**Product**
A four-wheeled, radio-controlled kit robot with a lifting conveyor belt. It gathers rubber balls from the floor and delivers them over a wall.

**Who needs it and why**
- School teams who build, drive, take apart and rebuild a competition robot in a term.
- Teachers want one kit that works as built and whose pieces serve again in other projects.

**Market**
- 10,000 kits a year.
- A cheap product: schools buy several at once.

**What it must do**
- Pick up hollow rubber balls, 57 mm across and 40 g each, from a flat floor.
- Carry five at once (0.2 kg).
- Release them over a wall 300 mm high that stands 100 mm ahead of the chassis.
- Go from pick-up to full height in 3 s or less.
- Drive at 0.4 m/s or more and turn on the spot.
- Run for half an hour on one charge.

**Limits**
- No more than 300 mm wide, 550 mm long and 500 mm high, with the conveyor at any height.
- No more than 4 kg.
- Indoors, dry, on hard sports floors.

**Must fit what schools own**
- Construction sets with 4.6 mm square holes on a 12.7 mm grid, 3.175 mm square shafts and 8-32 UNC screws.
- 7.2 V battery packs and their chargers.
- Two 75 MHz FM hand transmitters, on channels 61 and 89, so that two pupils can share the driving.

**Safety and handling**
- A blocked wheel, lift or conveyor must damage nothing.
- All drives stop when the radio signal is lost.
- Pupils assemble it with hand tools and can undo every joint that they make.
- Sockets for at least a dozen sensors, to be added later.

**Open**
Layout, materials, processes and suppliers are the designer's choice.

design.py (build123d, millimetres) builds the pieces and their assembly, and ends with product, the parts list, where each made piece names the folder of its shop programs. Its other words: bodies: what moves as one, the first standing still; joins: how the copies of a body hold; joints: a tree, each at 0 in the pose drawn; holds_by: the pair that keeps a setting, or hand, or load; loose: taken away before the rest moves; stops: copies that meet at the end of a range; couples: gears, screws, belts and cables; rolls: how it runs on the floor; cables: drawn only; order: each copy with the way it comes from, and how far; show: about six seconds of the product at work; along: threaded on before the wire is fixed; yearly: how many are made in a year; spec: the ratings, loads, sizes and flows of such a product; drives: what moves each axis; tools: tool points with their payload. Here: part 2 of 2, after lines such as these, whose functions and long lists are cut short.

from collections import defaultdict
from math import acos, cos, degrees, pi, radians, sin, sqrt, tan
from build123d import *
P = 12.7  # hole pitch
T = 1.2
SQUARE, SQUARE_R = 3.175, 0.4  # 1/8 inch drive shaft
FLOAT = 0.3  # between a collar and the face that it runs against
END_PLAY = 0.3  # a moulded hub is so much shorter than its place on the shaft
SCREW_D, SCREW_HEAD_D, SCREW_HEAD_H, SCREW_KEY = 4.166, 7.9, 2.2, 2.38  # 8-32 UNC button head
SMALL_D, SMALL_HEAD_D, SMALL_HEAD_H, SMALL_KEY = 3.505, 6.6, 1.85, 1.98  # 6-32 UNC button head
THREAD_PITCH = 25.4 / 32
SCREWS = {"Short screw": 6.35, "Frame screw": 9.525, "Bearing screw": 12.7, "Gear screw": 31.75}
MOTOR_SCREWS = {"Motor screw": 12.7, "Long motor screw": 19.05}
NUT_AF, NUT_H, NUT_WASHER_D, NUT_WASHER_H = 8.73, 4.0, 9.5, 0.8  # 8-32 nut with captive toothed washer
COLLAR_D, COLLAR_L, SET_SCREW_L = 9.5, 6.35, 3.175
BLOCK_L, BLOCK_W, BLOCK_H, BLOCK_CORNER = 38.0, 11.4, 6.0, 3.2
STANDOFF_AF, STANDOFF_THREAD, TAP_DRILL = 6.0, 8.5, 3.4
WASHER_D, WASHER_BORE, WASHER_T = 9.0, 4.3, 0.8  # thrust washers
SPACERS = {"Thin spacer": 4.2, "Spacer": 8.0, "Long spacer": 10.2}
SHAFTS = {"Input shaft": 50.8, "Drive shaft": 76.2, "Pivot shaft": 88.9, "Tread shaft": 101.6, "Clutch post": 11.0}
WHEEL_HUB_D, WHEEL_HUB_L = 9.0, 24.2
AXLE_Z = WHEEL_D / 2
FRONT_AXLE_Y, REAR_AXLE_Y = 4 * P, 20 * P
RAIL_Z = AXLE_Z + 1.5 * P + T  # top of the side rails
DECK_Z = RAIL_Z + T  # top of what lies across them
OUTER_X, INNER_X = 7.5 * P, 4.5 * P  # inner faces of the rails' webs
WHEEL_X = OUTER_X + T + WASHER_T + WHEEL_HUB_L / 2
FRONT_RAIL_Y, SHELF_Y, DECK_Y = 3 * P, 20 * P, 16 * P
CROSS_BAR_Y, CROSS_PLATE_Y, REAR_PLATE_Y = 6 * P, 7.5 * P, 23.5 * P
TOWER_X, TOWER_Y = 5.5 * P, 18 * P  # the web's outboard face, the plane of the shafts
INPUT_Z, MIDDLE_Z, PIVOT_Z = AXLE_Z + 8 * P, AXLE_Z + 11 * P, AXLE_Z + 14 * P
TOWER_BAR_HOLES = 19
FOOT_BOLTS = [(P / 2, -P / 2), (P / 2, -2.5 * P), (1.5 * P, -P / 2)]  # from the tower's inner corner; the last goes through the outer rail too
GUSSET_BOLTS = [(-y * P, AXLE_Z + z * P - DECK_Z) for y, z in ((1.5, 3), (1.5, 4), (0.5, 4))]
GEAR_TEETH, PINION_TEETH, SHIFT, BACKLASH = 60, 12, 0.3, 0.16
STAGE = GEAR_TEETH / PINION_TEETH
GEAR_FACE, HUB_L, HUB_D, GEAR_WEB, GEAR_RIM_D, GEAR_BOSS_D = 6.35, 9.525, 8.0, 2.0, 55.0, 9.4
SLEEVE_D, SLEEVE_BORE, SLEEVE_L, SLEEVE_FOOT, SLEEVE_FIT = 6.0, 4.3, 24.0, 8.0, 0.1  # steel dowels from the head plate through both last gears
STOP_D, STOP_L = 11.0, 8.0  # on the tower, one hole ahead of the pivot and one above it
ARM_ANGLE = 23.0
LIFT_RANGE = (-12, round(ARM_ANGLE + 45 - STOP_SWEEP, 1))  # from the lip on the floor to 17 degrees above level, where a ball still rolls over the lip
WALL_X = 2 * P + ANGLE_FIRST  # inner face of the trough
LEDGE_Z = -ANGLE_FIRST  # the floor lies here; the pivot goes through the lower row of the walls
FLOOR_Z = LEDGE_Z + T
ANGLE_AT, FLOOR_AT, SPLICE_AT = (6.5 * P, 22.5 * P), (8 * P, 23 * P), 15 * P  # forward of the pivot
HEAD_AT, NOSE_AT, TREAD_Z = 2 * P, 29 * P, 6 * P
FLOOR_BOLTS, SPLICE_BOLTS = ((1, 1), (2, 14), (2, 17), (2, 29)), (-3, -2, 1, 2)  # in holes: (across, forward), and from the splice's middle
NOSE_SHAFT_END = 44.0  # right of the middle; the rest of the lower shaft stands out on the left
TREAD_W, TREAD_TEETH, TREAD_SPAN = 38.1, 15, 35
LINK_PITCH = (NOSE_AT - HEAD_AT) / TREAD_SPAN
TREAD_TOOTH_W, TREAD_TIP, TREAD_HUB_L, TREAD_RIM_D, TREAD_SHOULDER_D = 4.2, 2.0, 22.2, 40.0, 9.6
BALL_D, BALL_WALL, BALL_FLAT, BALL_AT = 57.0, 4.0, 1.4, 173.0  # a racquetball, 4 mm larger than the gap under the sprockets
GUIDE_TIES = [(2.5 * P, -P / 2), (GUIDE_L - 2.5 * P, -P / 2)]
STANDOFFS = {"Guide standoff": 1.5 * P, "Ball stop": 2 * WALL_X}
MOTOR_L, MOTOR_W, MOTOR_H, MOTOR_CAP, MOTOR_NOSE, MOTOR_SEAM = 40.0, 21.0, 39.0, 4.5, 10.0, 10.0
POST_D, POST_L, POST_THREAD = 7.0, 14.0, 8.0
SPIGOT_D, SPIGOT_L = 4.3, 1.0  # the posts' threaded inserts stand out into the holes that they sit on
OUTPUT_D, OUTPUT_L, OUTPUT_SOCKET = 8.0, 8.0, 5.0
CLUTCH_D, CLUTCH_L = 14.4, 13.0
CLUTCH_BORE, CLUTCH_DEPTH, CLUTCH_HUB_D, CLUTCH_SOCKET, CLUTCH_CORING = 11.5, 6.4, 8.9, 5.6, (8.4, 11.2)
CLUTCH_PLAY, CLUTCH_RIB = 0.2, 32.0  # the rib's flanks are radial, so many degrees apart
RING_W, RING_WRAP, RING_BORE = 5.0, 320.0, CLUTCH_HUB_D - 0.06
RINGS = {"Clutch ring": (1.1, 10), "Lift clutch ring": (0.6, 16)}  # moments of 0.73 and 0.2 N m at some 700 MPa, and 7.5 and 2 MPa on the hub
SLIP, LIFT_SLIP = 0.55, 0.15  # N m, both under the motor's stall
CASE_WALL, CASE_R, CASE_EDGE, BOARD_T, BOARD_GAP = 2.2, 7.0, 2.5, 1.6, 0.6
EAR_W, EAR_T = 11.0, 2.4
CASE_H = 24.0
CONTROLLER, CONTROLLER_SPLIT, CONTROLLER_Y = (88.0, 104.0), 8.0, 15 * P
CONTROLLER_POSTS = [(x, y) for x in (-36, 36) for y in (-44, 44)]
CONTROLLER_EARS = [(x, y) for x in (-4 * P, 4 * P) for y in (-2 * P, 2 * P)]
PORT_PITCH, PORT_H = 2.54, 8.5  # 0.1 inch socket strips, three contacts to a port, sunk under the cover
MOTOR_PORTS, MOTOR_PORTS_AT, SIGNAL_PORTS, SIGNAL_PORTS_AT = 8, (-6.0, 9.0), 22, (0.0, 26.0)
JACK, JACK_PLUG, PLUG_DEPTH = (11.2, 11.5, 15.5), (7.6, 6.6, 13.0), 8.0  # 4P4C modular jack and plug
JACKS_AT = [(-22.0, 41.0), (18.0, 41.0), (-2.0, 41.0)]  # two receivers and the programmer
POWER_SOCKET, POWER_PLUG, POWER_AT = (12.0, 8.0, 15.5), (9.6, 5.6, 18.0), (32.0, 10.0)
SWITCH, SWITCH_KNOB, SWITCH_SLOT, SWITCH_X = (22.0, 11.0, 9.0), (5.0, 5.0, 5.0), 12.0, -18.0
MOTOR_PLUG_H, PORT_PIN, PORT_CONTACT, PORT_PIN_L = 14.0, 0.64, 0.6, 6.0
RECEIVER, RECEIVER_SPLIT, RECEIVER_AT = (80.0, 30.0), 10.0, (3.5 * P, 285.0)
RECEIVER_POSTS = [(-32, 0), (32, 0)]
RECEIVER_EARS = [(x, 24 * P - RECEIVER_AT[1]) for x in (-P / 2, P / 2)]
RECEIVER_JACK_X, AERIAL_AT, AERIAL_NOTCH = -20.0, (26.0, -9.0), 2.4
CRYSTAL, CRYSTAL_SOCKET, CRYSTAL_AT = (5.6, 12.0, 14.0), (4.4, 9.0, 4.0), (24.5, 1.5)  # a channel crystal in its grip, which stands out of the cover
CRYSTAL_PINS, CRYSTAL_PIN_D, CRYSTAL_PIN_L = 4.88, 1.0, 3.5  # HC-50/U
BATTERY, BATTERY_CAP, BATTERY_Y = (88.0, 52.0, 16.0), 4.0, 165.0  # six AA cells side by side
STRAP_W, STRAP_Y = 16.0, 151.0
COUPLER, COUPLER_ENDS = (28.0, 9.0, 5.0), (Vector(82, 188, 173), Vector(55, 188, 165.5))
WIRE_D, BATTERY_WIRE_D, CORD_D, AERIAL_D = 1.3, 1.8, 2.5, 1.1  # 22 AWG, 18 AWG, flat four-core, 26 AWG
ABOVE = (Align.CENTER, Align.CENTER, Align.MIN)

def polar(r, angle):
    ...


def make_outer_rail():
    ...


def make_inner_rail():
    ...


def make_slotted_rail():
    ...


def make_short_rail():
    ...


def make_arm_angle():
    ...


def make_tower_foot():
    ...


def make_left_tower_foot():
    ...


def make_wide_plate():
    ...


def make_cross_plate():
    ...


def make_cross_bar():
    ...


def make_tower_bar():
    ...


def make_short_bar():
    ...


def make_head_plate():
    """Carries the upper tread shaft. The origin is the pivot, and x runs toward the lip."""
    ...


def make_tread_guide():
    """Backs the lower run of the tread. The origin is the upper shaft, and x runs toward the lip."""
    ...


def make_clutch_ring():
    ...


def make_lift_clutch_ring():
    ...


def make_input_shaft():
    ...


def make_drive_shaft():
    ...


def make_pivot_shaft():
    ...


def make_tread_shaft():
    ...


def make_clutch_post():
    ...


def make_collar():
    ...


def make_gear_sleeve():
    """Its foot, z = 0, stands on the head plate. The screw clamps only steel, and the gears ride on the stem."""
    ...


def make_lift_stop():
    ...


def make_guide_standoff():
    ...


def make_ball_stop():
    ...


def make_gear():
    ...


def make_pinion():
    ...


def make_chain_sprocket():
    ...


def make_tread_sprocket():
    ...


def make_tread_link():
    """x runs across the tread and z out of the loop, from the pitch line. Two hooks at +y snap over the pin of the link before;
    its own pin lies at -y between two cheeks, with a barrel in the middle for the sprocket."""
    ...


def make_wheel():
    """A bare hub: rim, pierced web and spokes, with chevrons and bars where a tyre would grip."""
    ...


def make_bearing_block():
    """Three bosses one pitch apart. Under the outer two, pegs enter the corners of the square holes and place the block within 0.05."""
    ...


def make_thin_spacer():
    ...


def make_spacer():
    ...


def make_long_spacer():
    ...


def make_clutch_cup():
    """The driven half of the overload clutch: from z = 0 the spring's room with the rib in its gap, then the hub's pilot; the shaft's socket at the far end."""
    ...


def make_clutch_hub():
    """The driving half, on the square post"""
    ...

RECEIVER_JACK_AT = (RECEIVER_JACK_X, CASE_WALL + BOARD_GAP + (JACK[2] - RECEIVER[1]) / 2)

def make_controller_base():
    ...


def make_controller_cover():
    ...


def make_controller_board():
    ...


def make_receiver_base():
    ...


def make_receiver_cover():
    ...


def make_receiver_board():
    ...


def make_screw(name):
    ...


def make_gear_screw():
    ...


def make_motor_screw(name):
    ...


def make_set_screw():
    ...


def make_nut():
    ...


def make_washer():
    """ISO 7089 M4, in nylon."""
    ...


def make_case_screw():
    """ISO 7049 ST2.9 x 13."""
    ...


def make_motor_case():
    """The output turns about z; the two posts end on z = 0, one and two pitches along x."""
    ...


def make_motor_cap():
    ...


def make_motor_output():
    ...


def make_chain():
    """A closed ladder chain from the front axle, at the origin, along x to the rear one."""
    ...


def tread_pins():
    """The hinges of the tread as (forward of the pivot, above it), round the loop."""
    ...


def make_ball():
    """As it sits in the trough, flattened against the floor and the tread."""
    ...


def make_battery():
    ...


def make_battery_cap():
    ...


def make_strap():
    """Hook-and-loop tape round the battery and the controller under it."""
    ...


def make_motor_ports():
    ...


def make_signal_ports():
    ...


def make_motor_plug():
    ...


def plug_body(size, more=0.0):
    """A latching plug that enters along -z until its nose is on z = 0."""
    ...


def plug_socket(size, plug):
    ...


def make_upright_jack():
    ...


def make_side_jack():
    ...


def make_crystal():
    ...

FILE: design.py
def make_crystal_socket():
    with BuildPart() as piece:
        Box(*CRYSTAL_SOCKET, align=ABOVE)
        with GridLocations(1, CRYSTAL_PINS, 1, 2):
            Hole(CRYSTAL_PIN_D / 2 - 0.01)
    return piece.part


def make_jack_plug():
    return plug_body(JACK_PLUG)


def make_power_socket():
    return plug_socket(POWER_SOCKET, POWER_PLUG)


def make_power_plug():
    return plug_body(POWER_PLUG)


def make_switch():
    with BuildPart() as piece:
        Box(*SWITCH, align=(Align.CENTER, Align.MIN, Align.MIN))
        with Locations((-2, 0, SWITCH[2] / 2)):  # switched on
            Box(*SWITCH_KNOB, align=(Align.CENTER, Align.MAX, Align.CENTER))
    return piece.part


def make_coupler():
    with BuildPart() as piece:
        Box(*COUPLER)
        fillet(piece.edges().filter_by(Axis.X), 1.5)
    return piece.part


# ================================================================ where each copy goes, in the order of building
X, Y, Z = Vector(1, 0, 0), Vector(0, 1, 0), Vector(0, 0, 1)
SIDES = {"left": -1, "right": 1}
ARM = Pos(0, TOWER_Y, PIVOT_Z) * Rot(ARM_ANGLE, 0, 0)  # origin on the pivot, -y toward the lip
ARM_FORWARD, ARM_UP = Vector(0, *polar(-1, ARM_ANGLE)), Vector(0, *polar(1, ARM_ANGLE + 90))
places, bodies, joins, order = defaultdict(list), defaultdict(list, chassis=[]), [], []
steps, open_groups = order, []


def on_arm(x, forward, up):
    return (ARM * Pos(x, -forward, up)).position


def at(origin, z_dir, x_dir=None):
    return Location(Plane(origin, x_dir=x_dir, z_dir=z_dir))


def clocked(angle):
    """A direction square to the shafts: 0 is to the rear, 90 is up."""
    return Vector(0, *polar(1, angle))


def rounded(vector):
    return [round(v, 4) for v in vector]


def copy(piece, place, body="chassis"):
    places[piece].append(place)
    bodies[body].append(name := f"{piece}-{len(places[piece])}")
    return name


def fit(names, way, travel, **more):
    """One step: way is where the copies come from, or a list of moves from their place outward."""
    steps.append({"put": names, **({"path": [rounded(move) for move in way]} if isinstance(way, list) else {"from": rounded(way), "travel": travel}), **more})


def put(piece, place, way, travel=30, body="chassis", **more):
    fit([name := copy(piece, place, body)], way, travel, **more)
    return name


def begin(group):
    global steps
    open_groups.append(steps)
    steps.append({"group": group, "steps": (steps := [])})


def end(way, travel, **more):
    global steps
    steps = open_groups.pop()
    fit(["@" + steps[-1]["group"]], way, travel, **more)


def bolt(screw, head, way, grip, body="chassis"):
    """A screw whose head bears at head and looks along way, and its nut behind the grip."""
    name = put(screw, at(head, way), way, SCREWS[screw] + 1, body)
    put("Nut", at(Vector(head) - way * grip, -way), -way, SCREWS[screw] - grip + 1, body)
    return name


def bearing(middle, way, along, holes, head_on_block, body="chassis"):
    """A block on the sheet face at middle, bolted through those of its holes that the shaft leaves free."""
    put("Bearing block", at(middle, way, along), way, 8, body)
    for k in holes:
        hole = Vector(middle) + along * k * P
        bolt("Bearing screw", *((hole + way * BLOCK_H, way) if head_on_block else (hole - way * T, -way)), BLOCK_H + T, body)


def motor(name, seat, way, along, turn, body, shaft_body, way_in, ring="Clutch ring"):
    """A motor module with its clutch; the posts stand on seat and the output looks along way."""
    place, flat = at(seat, way, along), clocked(turn)
    case, cap = copy("Motor case", place, body), copy("Motor cap", place, body)
    output = copy("Motor output", at(seat, way, flat), shaft_body)
    begin(name)
    fit([case, cap, output], way, 10)
    face = Vector(seat) + way * (0.5 - POST_L)
    put("Clutch post", at(face - way * OUTPUT_SOCKET, way, flat), way, 20, shaft_body)
    hub = put("Clutch hub", at(face + way * CLUTCH_DEPTH / 2, way, flat), way, 20, shaft_body)
    joins.append([put(ring, at(face + way * (RING_W + CLUTCH_PLAY) / 2, way, flat), way, 20, shaft_body), hub, "press"])  # it slips only on overload, so both halves turn as one body
    put("Clutch cup", at(face, way, flat), way, 20, shaft_body)
    end([-way * 2 * SPIGOT_L, way_in], 0)
    return [case, output]


def motor_screws(screw, seat, way, along, grip, body="chassis"):
    for k in (1, 2):
        put(screw, at(Vector(seat) + along * k * P + way * grip, way), way, MOTOR_SCREWS[screw] + 1, body)


class Shaft:
    """A shaft that is pushed in from outside, its tip at start. One hand feeds it forward while the other offers the pieces, so that none is left unheld."""
    LENGTHS = {"Collar": COLLAR_L, "Washer": WASHER_T, **SPACERS}

    def __init__(self, piece, axis, side, start, turn, body, key=0):
        self.axis, self.side, self.start, self.turn, self.body, self.key = Vector(axis), side, start, turn, body, key
        self.name = put(piece, at(self.axis + X * side * start, X * side, clocked(turn)), X * side, SHAFTS[piece] + 5, body)
        self.pieces, self.collars = defaultdict(list), []

    def drawn_back(self, x):
        return {self.name: rounded(X * self.side * (x - self.start + END_PLAY / 2))}

    def take(self, *stack, key=None):
        """Pieces as (piece, from x, way in), from the outside inward; key is the flat that the set screws meet."""
        key = self.key if key is None else key
        for part, x, way in stack:
            length = self.LENGTHS.get(part, HUB_L)
            middle = self.axis + X * self.side * (x + length / 2)
            origin = middle - X * WASHER_T / 2 if part == "Washer" else middle
            self.pieces[part].append(put(part, at(origin, X, clocked(self.turn + key * (part == "Collar"))), way, 45, self.body, aside=self.drawn_back(x + length)))
            self.collars += [(middle, self.turn + key)] * (part == "Collar")
        return self

    def lock(self):
        for middle, turn in self.collars:
            set_screw(middle, turn, self.body)
        return self.pieces


def set_screw(middle, turn, body):
    put("Set screw", at(middle + clocked(turn) * (SQUARE / 2 + SET_SCREW_L), clocked(turn)), clocked(turn), 5, body)


def end_collar(axis, side, x, turn, body):
    middle = Vector(axis) + X * side * (x + COLLAR_L / 2)
    put("Collar", at(middle, X, clocked(turn)), X * side, 30, body)
    set_screw(middle, turn, body)


def mating(turn):
    """The turn of a pinion that meshes under a gear."""
    return (90 + 180 / PINION_TEETH - STAGE * (turn + 90)) % (360 / PINION_TEETH)


# The frame: four rails, the members across them and the deck.
put("Wide plate", Pos(0, DECK_Y, RAIL_Z), Z)
for s in SIDES.values():
    put("Inner rail", at((s * INNER_X, 13 * P, RAIL_Z - T), -s * X, s * Y), -Z)
    put("Outer rail", at((s * OUTER_X, 12 * P, RAIL_Z - T), -s * X, s * Y), -Z)
put("Cross bar", Pos(0, CROSS_BAR_Y, RAIL_Z), Z)
put("Cross plate", Pos(0, CROSS_PLATE_Y, RAIL_Z), Z)
put("Cross plate", Pos(0, REAR_PLATE_Y, RAIL_Z), Z)
put("Slotted rail", at((0, FRONT_RAIL_Y + P, DECK_Z), Z, -X), Z)
put("Short rail", at((0, SHELF_Y + P, DECK_Z), Z, -X), Z)
for s in SIDES.values():
    for x, y in ((7, 7), (7, 8), (4, 7), (4, 20)):
        bolt("Frame screw", (s * x * P, y * P, DECK_Z), Z, 2 * T)
    for x, y in ((7, 3), (7, 6), (4, 6), (7, 24), (7, 14)):
        bolt("Frame screw", (s * x * P, y * P, RAIL_Z - T), -Z, 2 * T)

# Towers: a corner foot on the deck, and in it a slotted rail with the bearings of pivot and middle shaft and the lift's stop.
lift_stops = {}
for name, s in SIDES.items():
    corner = Vector(s * TOWER_X, TOWER_Y + P / 2, DECK_Z)
    put("Tower foot" if s > 0 else "Left tower foot", Pos(corner), Z)
    for x, y in FOOT_BOLTS:
        hole = corner + Vector(s * x, y, T)
        bolt(*(("Frame screw", hole - Z * 3 * T, -Z, 3 * T) if x > P else ("Short screw", hole, Z, 2 * T)))
    begin(f"{name} tower")
    put("Slotted rail", at((s * TOWER_X, TOWER_Y + P / 2, AXLE_Z + 9.5 * P), s * X, s * Z), Z)
    bearing((s * TOWER_X, TOWER_Y, MIDDLE_Z), s * X, Z, (-1, 1), True)
    bearing((s * (TOWER_X - T), TOWER_Y, PIVOT_Z), -s * X, Z, (-1, 1), True)
    stop = Vector(s * TOWER_X, TOWER_Y - P, PIVOT_Z + P)
    put("Frame screw", at(stop, s * X), s * X, 12)
    lift_stops[name] = put("Lift stop", at(stop - s * X * T, -s * X), -s * X, 12)
    end(Z, 50)
    bolt("Frame screw", (s * 6 * P, TOWER_Y + P / 2 - T, AXLE_Z + 3 * P), -Y, 2 * T)
    for y, z in GUSSET_BOLTS:
        bolt("Short screw", corner + Vector(s * T, y, z), s * X, 2 * T)

# Bearings and motors of the wheels.
motors = {}
for name, s in SIDES.items():
    seat = (s * INNER_X, FRONT_AXLE_Y, AXLE_Z)
    put("Bearing block", at((s * (INNER_X + T), FRONT_AXLE_Y + P, AXLE_Z), s * X, Y), s * X, 8)
    motors[name] = motor(f"{name} drive motor", seat, s * X, Y, 0, "chassis", f"{name} front axle", -Z * 30)
    motor_screws("Motor screw", seat, s * X, Y, T + BLOCK_H)
    bearing((s * (INNER_X + T), REAR_AXLE_Y, AXLE_Z), s * X, Y, (-1, 1), False)
    for y in (FRONT_AXLE_Y, REAR_AXLE_Y):
        bearing((s * OUTER_X, y, AXLE_Z), -s * X, Y, (-1, 1), False)

# Axles, sprockets and chains.
AXLE_COLLAR_X = OUTER_X - BLOCK_H - FLOAT - COLLAR_L
AXLE_START = INNER_X - POST_L + 0.5 + CLUTCH_L - CLUTCH_SOCKET
sprockets, chains, wheels = {}, {}, {}
for name, s in SIDES.items():
    for axle, y in (("front", FRONT_AXLE_Y), ("rear", REAR_AXLE_Y)):
        stack = [("Collar", AXLE_COLLAR_X, -Z), ("Chain sprocket", AXLE_COLLAR_X - HUB_L, -Z), ("Collar", AXLE_COLLAR_X - HUB_L - COLLAR_L, -Z)]
        sprockets[name, axle] = Shaft("Drive shaft", (0, y, AXLE_Z), s, AXLE_START, 0, f"{name} {axle} axle", 270).take(*stack).lock()["Chain sprocket"][0]
    chains[name] = copy("Chain", at((s * (AXLE_COLLAR_X - HUB_L / 2), FRONT_AXLE_Y, AXLE_Z), X, Y))
    steps.append({"put": [chains[name]], "in_place": "wound"})

# Controller and receivers, closed on the bench and bolted down.
CONTROLLER_PLACE = Pos(0, CONTROLLER_Y, DECK_Z)
BOARD_TOP = CONTROLLER_PLACE * Pos(0, 0, CONTROLLER_SPLIT)


def close_case(kind, place, split, posts, sockets):
    put(f"{kind} base", place, Z)
    circuit = put(f"{kind} board", place * Pos(0, 0, split - BOARD_T), Z)
    soldered = [put(piece, spot, Z) for piece, spot in sockets]
    joins.extend([name, circuit, "solder"] for name in soldered)
    cover = put(f"{kind} cover", place, Z)
    for x, y in posts:
        put("Case screw", place * at((x, y, split - BOARD_T - CASE_WALL), -Z), -Z, 20)
    return cover, soldered


begin("controller")
switch_y = CASE_WALL + BOARD_GAP - CONTROLLER[1] / 2
controller_cover, (motor_ports, _, power_socket, _, *controller_jacks) = close_case("Controller", CONTROLLER_PLACE, CONTROLLER_SPLIT, CONTROLLER_POSTS, [
    ("Motor ports", BOARD_TOP * Pos(*MOTOR_PORTS_AT)), ("Signal ports", BOARD_TOP * Pos(*SIGNAL_PORTS_AT)), ("Power socket", BOARD_TOP * Pos(*POWER_AT)),
    ("Switch", BOARD_TOP * Pos(SWITCH_X, switch_y)), *[("Upright jack", BOARD_TOP * Pos(*spot)) for spot in JACKS_AT]])
end(Z, 15)
for x, y in CONTROLLER_EARS:
    bolt("Frame screw", (x, CONTROLLER_Y + y, RAIL_Z - T), -Z, 2 * T + EAR_T)
receiver_plugs = {}
for (name, s), controller_jack, spot in zip(SIDES.items(), controller_jacks, JACKS_AT):
    place = Pos(s * RECEIVER_AT[0], RECEIVER_AT[1], DECK_Z)
    mouth = place * at((RECEIVER_JACK_X, CASE_WALL + BOARD_GAP - RECEIVER[1] / 2, RECEIVER_SPLIT + JACK[1] / 2), -Y, X)
    begin(f"{name} receiver")
    socket = place * Pos(*CRYSTAL_AT, RECEIVER_SPLIT)
    _, (receiver_jack, crystal_socket) = close_case("Receiver", place, RECEIVER_SPLIT, RECEIVER_POSTS, [("Side jack", place * Pos(*RECEIVER_JACK_AT, RECEIVER_SPLIT)), ("Crystal socket", socket)])
    joins.append([put(f"{name.capitalize()} crystal", socket * Pos(0, 0, CRYSTAL_SOCKET[2]), Z, 15), crystal_socket, "press"])  # held by the socket's spring contacts
    end(Z, 40)
    for x, y in RECEIVER_EARS:
        x += s * RECEIVER_AT[0]
        bolt("Frame screw", (x, RECEIVER_AT[1] + y, DECK_Z + EAR_T), Z, EAR_T + T * (2 if abs(x) > RECEIVER_AT[0] else 1))
    receiver_plugs[name] = (BOARD_TOP * Pos(*spot, JACK[2] - PLUG_DEPTH), mouth * Pos(0, 0, -PLUG_DEPTH))
    joins.append([put("Jack plug", receiver_plugs[name][0], Z, 10), controller_jack, "snap"])
    joins.append([put("Jack plug", receiver_plugs[name][1], -Y, 12), receiver_jack, "snap"])

# Battery, strap and plugs.
BATTERY_PLACE = Pos(0, BATTERY_Y, DECK_Z + CASE_H + BATTERY[2] / 2)
battery = [copy("Battery", BATTERY_PLACE), *[copy("Battery cap", BATTERY_PLACE * Pos(0, side * (BATTERY[1] - BATTERY_CAP) / 2)) for side in (-1, 1)]]
fit(battery, Z, 30)
steps.append({"put": [strap := copy("Strap", Pos(0, STRAP_Y, DECK_Z))], "in_place": "tied"})
joins += [[cap, battery[0], "glue"] for cap in battery[1:]]  # the pack is sold so, with its end caps on the sleeve
joins += [[strap, battery[0], "tie"], [strap, controller_cover, "tie"]]
POWER_PLUG_PLACE = BOARD_TOP * Pos(*POWER_AT, POWER_SOCKET[2] - PLUG_DEPTH)
joins.append([put("Power plug", POWER_PLUG_PLACE, Z, 12), power_socket, "snap"])
PORT_OF = {"left": 0, "left lift": 2, "right lift": 4, "tread": 6, "right": 7}
plug_places = {name: BOARD_TOP * Pos(MOTOR_PORTS_AT[0] + (k - (MOTOR_PORTS - 1) / 2) * PORT_PITCH, MOTOR_PORTS_AT[1], PORT_H) for name, k in PORT_OF.items()}
for place in plug_places.values():
    joins.append([put("Motor plug", place, Z, 15), motor_ports, "press"])  # held by the socket's spring contacts

# Lift motors, and the outer bars with their bearings.
MIDDLE_TURN = mating(ARM_ANGLE)
INPUT_TURN = mating(MIDDLE_TURN)
for name, s in SIDES.items():
    seat = (s * (TOWER_X - T - BLOCK_H), TOWER_Y, INPUT_Z)
    put("Bearing block", at((s * (TOWER_X - T), TOWER_Y, INPUT_Z - P), -s * X, Z), -s * X, 8)
    motors[f"{name} lift"] = motor(f"{name} lift motor", seat, s * X, -Z, INPUT_TURN, "chassis", f"{name} input shaft", -Y * 40, "Lift clutch ring")
    motor_screws("Motor screw", seat, s * X, -Z, T + BLOCK_H)
    begin(f"{name} tower bar")
    put("Tower bar", at((s * (OUTER_X + T), TOWER_Y, AXLE_Z + (TOWER_BAR_HOLES - 1) * P / 2), s * X, Z), s * X)
    bearing((s * (OUTER_X + 2 * T), TOWER_Y, MIDDLE_Z), s * X, Z, (-1, 1), False)
    end(s * X, 30)
    for z in (AXLE_Z, AXLE_Z + P):
        bolt("Short screw", (s * OUTER_X, TOWER_Y, z), -s * X, 2 * T)

# The arm, built aside: trough, uprights, last gears and conveyor.
HEAD_X = WALL_X + 2 * T  # outer face of the head plates
GEAR_X = [HEAD_X + SLEEVE_FOOT + GEAR_FACE / 2 + k * HUB_L for k in (0, 1)]
arm_gears, gear_screws = {}, {}
begin("arm")
for forward in FLOOR_AT:
    floor = put("Wide plate", at(on_arm(0, forward, LEDGE_Z), ARM_UP, ARM_FORWARD), ARM_UP, 30, "arm")
for name, s in SIDES.items():
    for forward in ANGLE_AT:
        put("Arm angle", at(on_arm(s * WALL_X, forward, LEDGE_Z), ARM_UP, -s * ARM_FORWARD), -ARM_UP, 40, "arm")
    for x, k in FLOOR_BOLTS:
        bolt("Frame screw", on_arm(s * x * P, k * P, FLOOR_Z), ARM_UP, 2 * T, "arm")
for name, s in SIDES.items():
    put("Short bar", at(on_arm(s * (WALL_X + T), SPLICE_AT, 0), s * X, ARM_FORWARD), s * X, 30, "arm")
    for k in SPLICE_BOLTS:
        bolt("Frame screw", on_arm(s * WALL_X, SPLICE_AT + k * P, 0), -s * X, 2 * T, "arm")
    put("Short bar", at(on_arm(s * WALL_X, NOSE_AT, TREAD_Z / 2), -s * X, ARM_UP), ARM_UP, 40, "arm")
    for up in (0, P):
        bolt("Frame screw", on_arm(s * (WALL_X - T), NOSE_AT, up), -s * X, 2 * T, "arm")
    bearing(on_arm(s * (WALL_X - T), NOSE_AT, TREAD_Z - P), -s * X, ARM_UP, (-1, 0), True, "arm")
    put("Head plate", at(on_arm(s * (HEAD_X - T / 2) + T / 2, 0, 0), -X, ARM_FORWARD), s * X, 30, "arm")
    bolt("Frame screw", on_arm(s * WALL_X, HEAD_AT + P, 0), -s * X, 2 * T, "arm")
put("Ball stop", at(on_arm(0, 0, P), X, ARM_FORWARD), ARM_UP, 30, "arm")  # it keeps a ball 31 mm ahead of the pivot, still under the tread
for name, s in SIDES.items():
    put("Frame screw", at(on_arm(s * HEAD_X, 0, P), s * X), s * X, 12, "arm")
    begin(f"{name} last gears")
    arm_gears[name] = [put("Gear", at(on_arm(s * x, 0, 0), X, clocked(ARM_ANGLE)), s * X, 30, "arm") for x in GEAR_X]
    for forward in (-P, P):
        put("Gear sleeve", at(on_arm(s * HEAD_X, forward, 0), s * X), -s * X, 30, "arm")
    end(s * X, 15)
    gear_screws[name] = bolt("Gear screw", on_arm(s * (HEAD_X + SLEEVE_L), P, 0), s * X, SLEEVE_L + 2 * T, "arm")
TREAD_TURN = ARM_ANGLE - 90  # a seat of each sprocket looks at the floor of the trough
TREAD_SEAT = on_arm(HEAD_X + BLOCK_H, HEAD_AT, TREAD_Z)
bearing(on_arm(T - HEAD_X, HEAD_AT + P, TREAD_Z), X, ARM_FORWARD, (0, 1), True, "arm")
put("Bearing block", at(on_arm(HEAD_X - T, HEAD_AT + P, TREAD_Z), -X, ARM_FORWARD), -X, 8, "arm")
put("Bearing block", at(on_arm(HEAD_X, HEAD_AT + P, TREAD_Z), X, ARM_FORWARD), X, 8, "arm")
motors["tread"] = motor("tread motor", TREAD_SEAT, -X, ARM_FORWARD, TREAD_TURN, "arm", "upper tread shaft", X * 30)
motor_screws("Long motor screw", TREAD_SEAT, -X, ARM_FORWARD, T + 2 * BLOCK_H, "arm")
TREAD_AXES = {"upper": (HEAD_AT, "Long spacer", TREAD_SEAT.X + CLUTCH_SOCKET + POST_L - 0.5 - CLUTCH_L), "lower": (NOSE_AT, "Spacer", NOSE_SHAFT_END)}
tread_shafts, tread_sprockets, links = {}, {}, []
for name, (forward, part, tip) in TREAD_AXES.items():
    tread_shafts[name] = Shaft("Tread shaft", on_arm(0, forward, TREAD_Z), -1, -tip, TREAD_TURN, f"{name} tread shaft", 180)
    tread_shafts[name].take(("Collar", TREAD_HUB_L / 2 + SPACERS[part], ARM_UP), (part, TREAD_HUB_L / 2, ARM_UP))

# The sprockets are caught between the two guides and go in with them.
GUIDE_X = STANDOFFS["Guide standoff"] / 2
begin("tread frame")
put("Tread guide", at(on_arm(-GUIDE_X, HEAD_AT, TREAD_Z), -X, ARM_FORWARD), -X, 20, "arm")
for name, (forward, *_) in TREAD_AXES.items():
    tread_sprockets[name] = put("Tread sprocket", at(on_arm(0, forward, TREAD_Z), X, clocked(TREAD_TURN)), X, 20, f"{name} tread shaft")
for forward, up in GUIDE_TIES:
    put("Guide standoff", at(on_arm(0, HEAD_AT + forward, TREAD_Z + up), X, ARM_FORWARD), X, 20, "arm")
    put("Short screw", at(on_arm(-GUIDE_X - T, HEAD_AT + forward, TREAD_Z + up), -X), -X, 8, "arm")
put("Tread guide", at(on_arm(GUIDE_X + T, HEAD_AT, TREAD_Z), -X, ARM_FORWARD), X, 20, "arm")
for forward, up in GUIDE_TIES:
    put("Short screw", at(on_arm(GUIDE_X + T, HEAD_AT + forward, TREAD_Z + up), X), X, 8, "arm")
end(ARM_UP, 50, aside={name: way for shaft_in in tread_shafts.values() for name, way in shaft_in.drawn_back(TREAD_HUB_L / 2).items()})
for name, (forward, part, _) in TREAD_AXES.items():
    x = -TREAD_HUB_L / 2 - SPACERS[part]
    tread_shafts[name].take((part, x, ARM_UP), ("Collar", x - COLLAR_L, ARM_UP)).lock()
    for s in (-1,) if name == "upper" else (-1, 1):
        end_collar(on_arm(0, forward, TREAD_Z), s, (HEAD_X if name == "upper" else WALL_X) + FLOAT, TREAD_TURN + 180, f"{name} tread shaft")

# Each link snaps onto the one before it, from outside the loop. The last closes the loop: the two ends of the strand are lifted and hooked together.
pins = [on_arm(0, *pin) for pin in tread_pins()]
for a, b in zip(pins, pins[1:] + pins[:1]):
    outward, at_head = X.cross(a - b).normalized(), (a + b - on_arm(0, HEAD_AT, 0) * 2).dot(ARM_FORWARD) < 0
    links.append(put("Tread link", at((a + b) / 2, outward, X), [outward * 10, ARM_FORWARD * (-60 if at_head else 400)], body="arm"))
steps[-1] = {"put": links[-1:], "in_place": "wound"}
joins += [[link, before, "snap"] for link, before in zip(links, links[-1:] + links)]

# The pivot's stub shafts wait in the towers and take the arm; then the gear trains, from the top down.
OUTER_COLLAR_X = OUTER_X + T - FLOAT - COLLAR_L
PINION_X = GEAR_X[0] - HUB_L / 2
HUB_END_X = GEAR_X[1] + HUB_L / 2
steps, pivots, middle, inputs = open_groups.pop(), {}, {}, {}
for name, s in SIDES.items():
    pivots[name] = Shaft("Pivot shaft", (0, TOWER_Y, PIVOT_Z), s, WALL_X - COLLAR_L, ARM_ANGLE, "arm", 90)
    pivots[name].take(("Collar", OUTER_COLLAR_X, -Y), *[("Washer", HUB_END_X + k * WASHER_T, -s * X) for k in (1, 0)])
fit(["@arm"], [-Y * 90], 0, aside={name: way for pivot in pivots.values() for name, way in pivot.drawn_back(HUB_END_X).items()})
for name, s in SIDES.items():
    pivots[name].take(("Collar", HEAD_X, -ARM_UP), key=270).take(("Collar", WALL_X - COLLAR_L, [-s * X * 10]), key=0).lock()
    bolt("Gear screw", on_arm(s * (HEAD_X + SLEEVE_L), -P, 0), s * X, SLEEVE_L + 2 * T, "arm")
    end_collar((0, TOWER_Y, PIVOT_Z), s, OUTER_X + 2 * T + FLOAT, ARM_ANGLE + 90, "arm")
    axis, body, wheel_x = Vector(0, TOWER_Y, MIDDLE_Z), f"{name} middle shaft", OUTER_COLLAR_X - HUB_L
    stack = [("Collar", OUTER_COLLAR_X, -Y), ("Gear", wheel_x, -Y), ("Thin spacer", wheel_x - SPACERS["Thin spacer"], -Y)]
    stack += [("Washer", PINION_X + 2 * HUB_L + COLLAR_L, Y), ("Collar", PINION_X + 2 * HUB_L, Y), *[("Pinion", PINION_X + k * HUB_L, [-10 * Z, 45 * Y]) for k in (1, 0)], ("Collar", PINION_X - COLLAR_L, Y)]
    middle[name] = Shaft("Drive shaft", axis, s, PINION_X - COLLAR_L, MIDDLE_TURN, body, 180).take(*stack).lock()
    end_collar(axis, s, OUTER_X + 2 * T + BLOCK_H + FLOAT, MIDDLE_TURN + 180, body)
    axis, body = Vector(0, TOWER_Y, INPUT_Z), f"{name} input shaft"
    start = TOWER_X - T - BLOCK_H - POST_L + 0.5 + CLUTCH_L - CLUTCH_SOCKET
    stack = [("Collar", OUTER_COLLAR_X, -Y), ("Pinion", wheel_x, -Z), ("Long spacer", wheel_x - SPACERS["Long spacer"], -Y)]
    inputs[name] = Shaft("Input shaft", axis, s, start, INPUT_TURN, body, 180).take(*stack).lock()
    end_collar(axis, s, OUTER_X + 2 * T + FLOAT, INPUT_TURN + 180, body)

# Wheels: the front pair's chevrons point one way, the rear pair's the other.
for name, s in SIDES.items():
    for axle, y, face, turn in (("front", FRONT_AXLE_Y, -X, 180), ("rear", REAR_AXLE_Y, X, 270)):
        put("Washer", at((s * (OUTER_X + T), y, AXLE_Z), s * X), s * X, 40, f"{name} {axle} axle")
        wheels[name, axle] = put("Wheel", at((s * WHEEL_X, y, AXLE_Z), face, clocked(turn if s > 0 else 0)), s * X, 40, f"{name} {axle} axle")
        end_collar((0, y, AXLE_Z), s, WHEEL_X + WHEEL_HUB_L / 2, 90, f"{name} {axle} axle")
ball = put("Ball", at(on_arm(0, BALL_AT, FLOOR_Z + BALL_D / 2 - BALL_FLAT), ARM_UP), ARM_FORWARD, 260, "ball")

COUPLER_WAY = (COUPLER_ENDS[1] - COUPLER_ENDS[0]).normalized()
put("Lead coupler", at((COUPLER_ENDS[0] + COUPLER_ENDS[1]) / 2, COUPLER_WAY.cross(-Y), COUPLER_WAY), -Y, 60)


# ================================================================ wiring
def cable(d, finish, start, leave, points, stop, arrive, moving=0, shift=0.0):
    """A smooth run from start to stop; its first points, moving in number, ride on the arm. Wires of a flat lead lie shift beside its middle."""
    spots = [Vector(p) for p in (start, *points, stop)]
    ways = [leave, *[((b - a).normalized() + (c - b).normalized()).normalized() for a, b, c in zip(spots, spots[1:], spots[2:])], arrive]
    through, beside = [], Y
    for k in reversed(range(len(spots))):
        beside = (beside - ways[k] * beside.dot(ways[k])).normalized() if shift else beside
        through.insert(0, ["arm" if k < moving else "chassis", rounded(spots[k] + beside * shift), rounded(ways[k])])
    return {"d": d, "finish": finish, "through": through}


def motor_lead(name, points, moving=0, start=None, stop=None):
    """Signal, plus and minus from the end of a motor's cap to its port; an end at the coupler is given as (point, way)."""
    place = places["Motor case"][int(motors[name][0].rpartition("-")[2]) - 1]
    start = start or ((place * Pos(-MOTOR_NOSE, 0, MOTOR_CAP / 2 - POST_L - MOTOR_H)).position, -Plane(place).x_dir)
    stop = stop or ((plug_places[name] * Pos(0, 0, MOTOR_PLUG_H)).position, -Z)
    return [cable(WIRE_D, f"{colour} plastic", *start, points, *stop, moving, k * WIRE_D) for k, colour in ((-1, "white"), (0, "#c8401e"), (1, "black"))]


def aerial(s, points, tip):
    start = Vector(s * RECEIVER_AT[0] + AERIAL_AT[0], RECEIVER_AT[1] + AERIAL_AT[1], DECK_Z + RECEIVER_SPLIT)
    return cable(AERIAL_D, "#d8c428 plastic", start, Z, [start + Vector(0, -4, 3.4), start + Vector(0, -12, 3.4), *points], tip, (Vector(tip) - Vector(points[-1])).normalized())


def receiver_cord(name, points):
    a, b = [(place * Pos(0, 0, JACK_PLUG[2])).position for place in receiver_plugs[name]]
    return cable(CORD_D, "#d8b428 plastic", a, Z, points, b, Y)


def battery_lead(colour, k):
    start = Vector(16, BATTERY_Y + BATTERY[1] / 2, DECK_Z + CASE_H + BATTERY[2] / 2) + X * k * BATTERY_WIRE_D
    plug = (POWER_PLUG_PLACE * Pos(-k * BATTERY_WIRE_D, 0, POWER_PLUG[2])).position
    return cable(BATTERY_WIRE_D, f"{colour} plastic", start, Y, [start + Vector(0, 8, 8), (24, 200, 122 - k * BATTERY_WIRE_D)], plug, -Z)


cables = [
    *motor_lead("left", [(-8, 33, 44), (-15, 42, 35), (-40, 80, 36), (-62, 105, 40), (-63, 130, 54), (-64, 150, 67), (-69, 158, 81), (-74, 157, 95), (-66, 158, 108), (-50, 163, 117), (-30, 182, 123), (-18, 196, 122)]),
    *motor_lead("right", [(7, 33, 44), (8, 43, 35), (8, 100, 38), (6, 122, 66), (5, 127, 104), (4, 146, 121), (3, 191, 121)]),
    *motor_lead("left lift", [(-22, 227, 177), (-42, 222, 180), (-53, 206, 177), (-64, 195, 153), (-66, 195, 123), (-54, 197, 110), (-38, 202, 113), (-26, 207, 122), (-14, 203, 122)]),
    *motor_lead("right lift", [(18, 220, 175), (28, 204, 170), (32, 199, 155), (27, 200, 140), (10, 202, 131), (-2, 200, 123)]),
    *motor_lead("tread", [on_arm(92, -1, 70), (91, 238, 276), (94, 256, 257), (95, 257, 230), (96, 252, 200), (101, 246, 177), (104, 229, 166), (103, 206, 169), (96, 191, 175)], moving=2, stop=(COUPLER_ENDS[0], COUPLER_WAY)),
    *motor_lead("tread", [(30, 189, 158), (8, 193, 142), (1, 198, 124)], start=(COUPLER_ENDS[1], COUPLER_WAY)),
    aerial(-1, [(-45, 252, 100), (-76, 245, 108), (-85, 234, 120), (-80, 222, 140), (-77, 219, 170), (-78, 219, 198), (-79, 220, 222), (-78, 224, 250), (-76.2, 235.5, 261), (-79, 242, 266), (-87, 234, 275), (-97, 228.6, 280.6), (-106, 228.6, 269), (-97, 228.6, 255.2)], (-93, 228.6, 251)),
    aerial(1, [(75, 253, 95), (84, 241, 107), (85, 230, 121), (80, 221, 141), (77, 219, 170), (76.5, 219, 204), (76.5, 220, 230), (76.5, 225, 251), (76.2, 235.5, 259), (80, 241, 264), (88, 232, 268), (97, 228.6, 267.9), (103, 228.6, 257), (97, 228.6, 242.5)], (92, 228.6, 240)),
    receiver_cord("left", [(-29, 238, 113), (-45, 246, 106), (-58, 255, 93)]),
    receiver_cord("right", [(20, 240, 111), (23.5, 249, 102), (26.5, 256, 92)]),
    battery_lead("red", -0.5),
    battery_lead("black", 0.5),
]


def copies(piece, shape):
    return [place * shape for place in places[piece]]


if __name__ == "__main__":
    assembly = Compound(children=[
        *copies("Outer rail", make_outer_rail()),  # Outer rail
        *copies("Inner rail", make_inner_rail()),  # Inner rail
        *copies("Slotted rail", make_slotted_rail()),  # Slotted rail
        *copies("Short rail", make_short_rail()),  # Short rail
        *copies("Arm angle", make_arm_angle()),  # Arm angle
        *copies("Tower foot", make_tower_foot()),  # Tower foot
        *copies("Left tower foot", make_left_tower_foot()),  # Left tower foot
        *copies("Wide plate", make_wide_plate()),  # Wide plate
        *copies("Cross plate", make_cross_plate()),  # Cross plate
        *copies("Cross bar", make_cross_bar()),  # Cross bar
        *copies("Tower bar", make_tower_bar()),  # Tower bar
        *copies("Short bar", make_short_bar()),  # Short bar
        *copies("Head plate", make_head_plate()),  # Head plate
        *copies("Tread guide", make_tread_guide()),  # Tread guide
        *copies("Clutch ring", make_clutch_ring()),  # Clutch ring
        *copies("Lift clutch ring", make_lift_clutch_ring()),  # Lift clutch ring
        *copies("Input shaft", make_input_shaft()),  # Input shaft
        *copies("Drive shaft", make_drive_shaft()),  # Drive shaft
        *copies("Pivot shaft", make_pivot_shaft()),  # Pivot shaft
        *copies("Tread shaft", make_tread_shaft()),  # Tread shaft
        *copies("Clutch post", make_clutch_post()),  # Clutch post
        *copies("Collar", make_collar()),  # Collar
        *copies("Gear sleeve", make_gear_sleeve()),  # Gear sleeve
        *copies("Lift stop", make_lift_stop()),  # Lift stop
        *copies("Guide standoff", make_guide_standoff()),  # Guide standoff

        *copies("Ball stop", make_ball_stop()),  # Ball stop
        *copies("Wheel", make_wheel()),  # Wheel
        *copies("Gear", make_gear()),  # Gear
        *copies("Pinion", make_pinion()),  # Pinion
        *copies("Chain sprocket", make_chain_sprocket()),  # Chain sprocket
        *copies("Tread sprocket", make_tread_sprocket()),  # Tread sprocket
        *copies("Tread link", make_tread_link()),  # Tread link
        *copies("Bearing block", make_bearing_block()),  # Bearing block
        *copies("Thin spacer", make_thin_spacer()),  # Thin spacer
        *copies("Spacer", make_spacer()),  # Spacer
        *copies("Long spacer", make_long_spacer()),  # Long spacer
        *copies("Clutch cup", make_clutch_cup()),  # Clutch cup
        *copies("Clutch hub", make_clutch_hub()),  # Clutch hub
        *copies("Controller base", make_controller_base()),  # Controller base
        *copies("Controller cover", make_controller_cover()),  # Controller cover
        *copies("Controller board", make_controller_board()),  # Controller board
        *copies("Receiver base", make_receiver_base()),  # Receiver base
        *copies("Receiver cover", make_receiver_cover()),  # Receiver cover
        *copies("Receiver board", make_receiver_board()),  # Receiver board
        *copies("Motor case", make_motor_case()),  # Motor case
        *copies("Motor cap", make_motor_cap()),  # Motor cap
        *copies("Motor output", make_motor_output()),  # Motor output
        *copies("Chain", make_chain()),  # Chain
        *copies("Lead coupler", make_coupler()),  # Lead coupler
        *copies("Battery", make_battery()),  # Battery
        *copies("Battery cap", make_battery_cap()),  # Battery cap
        *copies("Strap", make_strap()),  # Strap
        *copies("Motor ports", make_motor_ports()),  # Motor ports
        *copies("Signal ports", make_signal_ports()),  # Signal ports
        *copies("Power socket", make_power_socket()),  # Power socket
        *copies("Switch", make_switch()),  # Switch
        *copies("Upright jack", make_upright_jack()),  # Upright jack
        *copies("Side jack", make_side_jack()),  # Side jack
        *copies("Crystal socket", make_crystal_socket()),  # Crystal socket
        *copies("Left crystal", make_crystal()),  # Left crystal
        *copies("Right crystal", make_crystal()),  # Right crystal
        *copies("Motor plug", make_motor_plug()),  # Motor plug
        *copies("Jack plug", make_jack_plug()),  # Jack plug
        *copies("Power plug", make_power_plug()),  # Power plug
        *copies("Short screw", make_screw("Short screw")),  # Short screw
        *copies("Frame screw", make_screw("Frame screw")),  # Frame screw
        *copies("Bearing screw", make_screw("Bearing screw")),  # Bearing screw
        *copies("Gear screw", make_gear_screw()),  # Gear screw
        *copies("Motor screw", make_motor_screw("Motor screw")),  # Motor screw
        *copies("Long motor screw", make_motor_screw("Long motor screw")),  # Long motor screw
        *copies("Set screw", make_set_screw()),  # Set screw
        *copies("Case screw", make_case_screw()),  # Case screw
        *copies("Nut", make_nut()),  # Nut
        *copies("Washer", make_washer()),  # Washer
        *copies("Ball", make_ball()),  # Ball
    ])


def made(material, finish, *names, **more):
    return {name: {"folder": name.lower().replace(" ", "_"), "material": material, "finish": finish, **more} for name in names}


def bought(what, material, finish, grams, **more):
    return {"bought": what, "material": material, "finish": finish, "grams": grams, **more}


def thread(male, d, start, stop):
    return {"male": male, "d": d, "pitch": THREAD_PITCH, "from": list(start), "to": list(stop)}


def screw(size, d, length):
    return {"bought": f"button head socket screw {size} UNC x {length:g}", "material": "steel C45", "finish": "blackened steel", "threads": [thread(True, d, (0, 0, 0), (0, 0, -length))]}


def hinge(name, on, moves, point, **more):
    return {"name": name, "type": "hinge", "on": on, "moves": moves, "at": rounded(point), "axis": [1, 0, 0], **more}


GREEN, TREAD_GREEN, BLACK, YELLOW, GREY = "#1f4d3a plastic", "#3f7d6e plastic", "#18181a plastic", "#e0ae12 plastic", "#5c5d5e plastic"
PACK = "NiMH battery pack 7.2 V 2000 mAh, six AA cells"
STALL, RUNNING, MOTOR_SPEED, MESH = 0.73, 0.3, 600, 0.9  # N m, N m, degrees a second, efficiency of a stage
MOTOR = f"continuous-rotation servo motor module 7.2 V, 100 rpm, {STALL} N m stall, with gearbox and driver"
LIFT_RATIO = STAGE**2
LIFT_PEAK = LIFT_SLIP * LIFT_RATIO * MESH**2
BALL_FEED = TREAD_TEETH * LINK_PITCH / 360 / 2  # mm for each degree of the conveyor: a ball rolls at half the tread's speed
BALL_RANGE = (-142, 210)  # from the ball stop to the lip
TAKE_IN, DELIVER = 690, -1000

product = {
    "name": "Kit robot with a lifting tread conveyor",
    "yearly": 10000,
    "pieces": {
        **made("steel DC01", "zinc steel", "Outer rail", "Inner rail", "Slotted rail", "Short rail", "Arm angle", "Tower foot", "Left tower foot", "Wide plate", "Cross plate", "Cross bar", "Tower bar", "Short bar", "Head plate", "Tread guide"),
        **made("spring steel", "blackened steel", *RINGS),
        **made("steel C45", "zinc steel", *SHAFTS),
        **made("free-cutting steel 11SMnPb30", "zinc steel", "Collar", threads=[thread(False, SCREW_D, (COLLAR_D / 2, 0, 0), (SQUARE / 2, 0, 0))]),
        **made("free-cutting steel 11SMnPb30", "blackened steel", "Gear sleeve"),
        **made("free-cutting steel 11SMnPb30", "blackened steel", "Lift stop", threads=[thread(False, SCREW_D, (0, 0, 0), (0, 0, STOP_L))]),
        **{name: made("aluminium 6061-T6", "aluminium", name, threads=[thread(False, SCREW_D, (0, 0, s * length / 2), (0, 0, s * (length / 2 - STANDOFF_THREAD))) for s in (1, -1)])[name] for name, length in STANDOFFS.items()},
        **made("ABS", GREEN, "Wheel"),
        **made("acetal (POM)", GREEN, "Gear", "Pinion", "Chain sprocket", "Clutch hub"),
        **made("acetal (POM)", TREAD_GREEN, "Tread link", "Clutch cup"),
        **made("acetal (POM)", BLACK, "Bearing block", "Tread sprocket"),
        **made("PA6", BLACK, *SPACERS),
        **made("ABS", GREY, "Controller base", "Controller cover"),
        **made("ABS", YELLOW, "Receiver base", "Receiver cover"),
        **made("FR4", "green", "Controller board", "Receiver board"),
        "Motor case": bought(MOTOR, "ABS", "#2a2a2c plastic", 82, threads=[thread(False, SMALL_D, (k * P, 0, SPIGOT_L), (k * P, 0, -POST_THREAD)) for k in (1, 2)]),
        "Motor cap": bought(MOTOR, "ABS", TREAD_GREEN, 4),
        "Motor output": bought(MOTOR, "acetal (POM)", BLACK, 2),
        "Chain": bought("plastic ladder chain, 3.76 mm pitch, 132 links", "acetal (POM)", BLACK, 6),
        "Lead coupler": bought("three-pin plug and socket of an extension lead, in a locking sleeve", "PA6", GREEN, 1.5),
        "Battery": bought(PACK, "PVC", "#2f4fc0 plastic", 168),
        "Battery cap": bought(PACK, "ABS", BLACK, 3),
        "Strap": bought("hook-and-loop strap 16 mm", "fabric", "black fabric", 3),
        "Motor ports": bought("socket strip 3 x 8, 2.54 mm, 3 A", "PBT-GF30", BLACK, 2),
        "Signal ports": bought("socket strip 3 x 22, 2.54 mm, 3 A", "PBT-GF30", BLACK, 6),
        "Power socket": bought("keyed two-pole battery socket 15 A", "PA6", "white plastic", 2),
        "Switch": bought("slide switch 11 A, right-angle", "PA6", BLACK, 5),
        "Upright jack": bought("4P4C modular jack, top entry", "PBT-GF30", BLACK, 2),
        "Side jack": bought("4P4C modular jack, side entry", "PBT-GF30", BLACK, 2),
        "Crystal socket": bought("crystal socket HC-50/U", "PBT-GF30", BLACK, 0.3),
        "Left crystal": bought("plug-in receiver crystal 74.955 MHz, third overtone, for channel 61 (75.410 MHz)", "ABS", YELLOW, 1),
        "Right crystal": bought("plug-in receiver crystal 75.515 MHz, third overtone, for channel 89 (75.970 MHz)", "ABS", YELLOW, 1),
        "Motor plug": bought("keyed three-pin plug 2.54 mm, 3 A", "PA6", BLACK, 0.5),
        "Jack plug": bought("4P4C modular plug", "PC", "clear", 1),
        "Power plug": bought("keyed two-pole battery plug 15 A", "PA6", "#d8481c plastic", 2),
        **{name: screw("8-32", SCREW_D, length) for name, length in SCREWS.items()},
        **{name: screw("6-32", SMALL_D, length) for name, length in MOTOR_SCREWS.items()},
        "Gear screw": {**screw("8-32", SCREW_D, SCREWS["Gear screw"]), "bought": "socket head cap screw 8-32 UNC x 31.75"},
        "Set screw": {**screw("8-32", SCREW_D, SET_SCREW_L), "bought": "socket set screw 8-32 UNC x 3.175"},
        "Case screw": {"bought": "TAPPING 2.9x13"},
        "Washer": {"bought": "NYLON M4"},
        "Nut": {"bought": "hexagon nut 8-32 UNC with captive toothed washer", "material": "mild steel S235", "finish": "zinc steel", "threads": [thread(False, SCREW_D, (0, 0, 0), (0, 0, NUT_H))]},
        "Ball": bought("hollow rubber racquetball 57 mm", "rubber", "#3a66c4 rubber", 40, prop=True),
    },
    "bodies": dict(bodies),
    "joins": joins,
    "joints": [
        *[hinge(f"{name} {axle} wheel", "chassis", f"{name} {axle} axle", (s * OUTER_X, y, AXLE_Z)) for name, s in SIDES.items() for axle, y in (("front", FRONT_AXLE_Y), ("rear", REAR_AXLE_Y))],
        hinge("lift", "chassis", "arm", (0, TOWER_Y, PIVOT_Z), axis=[-1, 0, 0], range=LIFT_RANGE),
        *[hinge(f"{name} {part}", "chassis", f"{name} {part} shaft", (s * TOWER_X, TOWER_Y, z), axis=[-1, 0, 0]) for name, s in SIDES.items() for part, z in (("middle", MIDDLE_Z), ("input", INPUT_Z))],
        hinge("conveyor", "arm", "upper tread shaft", on_arm(0, HEAD_AT, TREAD_Z)),
        hinge("idler", "arm", "lower tread shaft", on_arm(0, NOSE_AT, TREAD_Z)),
        {"name": "ball", "type": "slide", "on": "arm", "moves": "ball", "at": rounded(on_arm(0, BALL_AT, 0)), "axis": rounded(ARM_FORWARD), "range": BALL_RANGE, "loose": True, "holds_by": [ball, links[TREAD_SPAN + 26]]},
    ],
    "stops": [{"joint": "lift", "at": LIFT_RANGE[1], "between": [gear_screws[name], lift_stops[name]]} for name in SIDES],
    "couples": [
        *[{"follows": f"{name} rear wheel", "drive": f"{name} front wheel", "between": [sprockets[name, "rear"], sprockets[name, "front"]], "belt": chains[name]} for name in SIDES],
        *[{"follows": f"{name} middle", "drive": "lift", "ratio": -STAGE, "between": [middle[name]["Pinion"][-1], arm_gears[name][0]]} for name in SIDES],
        *[{"follows": f"{name} input", "drive": f"{name} middle", "ratio": -STAGE, "between": [inputs[name]["Pinion"][0], middle[name]["Gear"][0]]} for name in SIDES],
        *[{"follows": "idler", "drive": "conveyor", "between": [tread_sprockets["lower"], tread_sprockets["upper"]], "belt": link} for link in links],
    ],
    # Each peak is what the clutch passes. The lift needs 2.6 N m of the 6 that both sides give. When it meets the floor or its stops, the clutches
    # slip with 0.68 N m on each middle shaft: 430 MPa in the C45 (yield 560), 23 MPa at the pinions' roots and 24 MPa in the gear's bore.
    "drives": [
        *[{"joint": f"{name} front wheel", "by": motors[name], "rated": RUNNING, "peak": SLIP, "speed": MOTOR_SPEED} for name in SIDES],
        *[{"joint": "lift", "by": motors[f"{name} lift"], "rated": round(0.85 * LIFT_PEAK, 1), "peak": round(LIFT_PEAK, 1), "speed": MOTOR_SPEED / LIFT_RATIO} for name in SIDES],
        {"joint": "conveyor", "by": motors["tread"], "rated": RUNNING, "peak": SLIP, "speed": MOTOR_SPEED},
    ],
    "tools": [{"on": floor, "at": rounded(on_arm(0, FLOOR_AT[1], FLOOR_Z)), "payload_kg": 0.2}],
    "rolls": {"along": [0, -1, 0], "wheels": [[f"{name} {axle} wheel", wheel] for (name, axle), wheel in wheels.items()]},
    # 7.2 V rail: battery, 18 AWG pair, 15 A plug, 11 A switch, then the middle contacts of the motor ports in two banks, 1 to 4 and 5 to 8,
    # each behind its own 5 A resettable fuse and crowbar diode; 3 A running, 9 A with all five stalled.
    # 5 V rail: from the switch through a fuse of its own, a reverse diode, 1000 uF and a low-dropout regulator, 0.2 A, for both processors, the signal ports and,
    # through the cords, both receivers, each on the channel of its crystal. With five motors starting on a pack at 6.6 V it still gives 4.8 V.
    # Each motor has its own bridge driver, 0.6 A in play and 1.8 A stalled, on a 22 AWG lead: port 1 left wheels, 3 left lift,
    # 5 right lift, 7 conveyor (through the coupler), 8 right wheels. There are no brakes, encoders or fans.
    # The switch cuts all drives, and the master processor stops their pulses when the radio signal is lost.
    "cables": cables,
    "order": order,
    "show": [
        {"move": {"lift": LIFT_RANGE[0], "roll": 120}, "seconds": 1.0},
        {"move": {"conveyor": TAKE_IN, "ball": round(-TAKE_IN * BALL_FEED)}, "seconds": 1.2, "steady": True},
        {"move": {"lift": 38, "roll": 0}, "seconds": 2.2},
        {"move": {"conveyor": DELIVER, "ball": round(-DELIVER * BALL_FEED)}, "seconds": 2.8, "steady": True},
    ],
    "spec": {"grams": 3300, "volts": 7.2, "run_hours": 0.5},
}
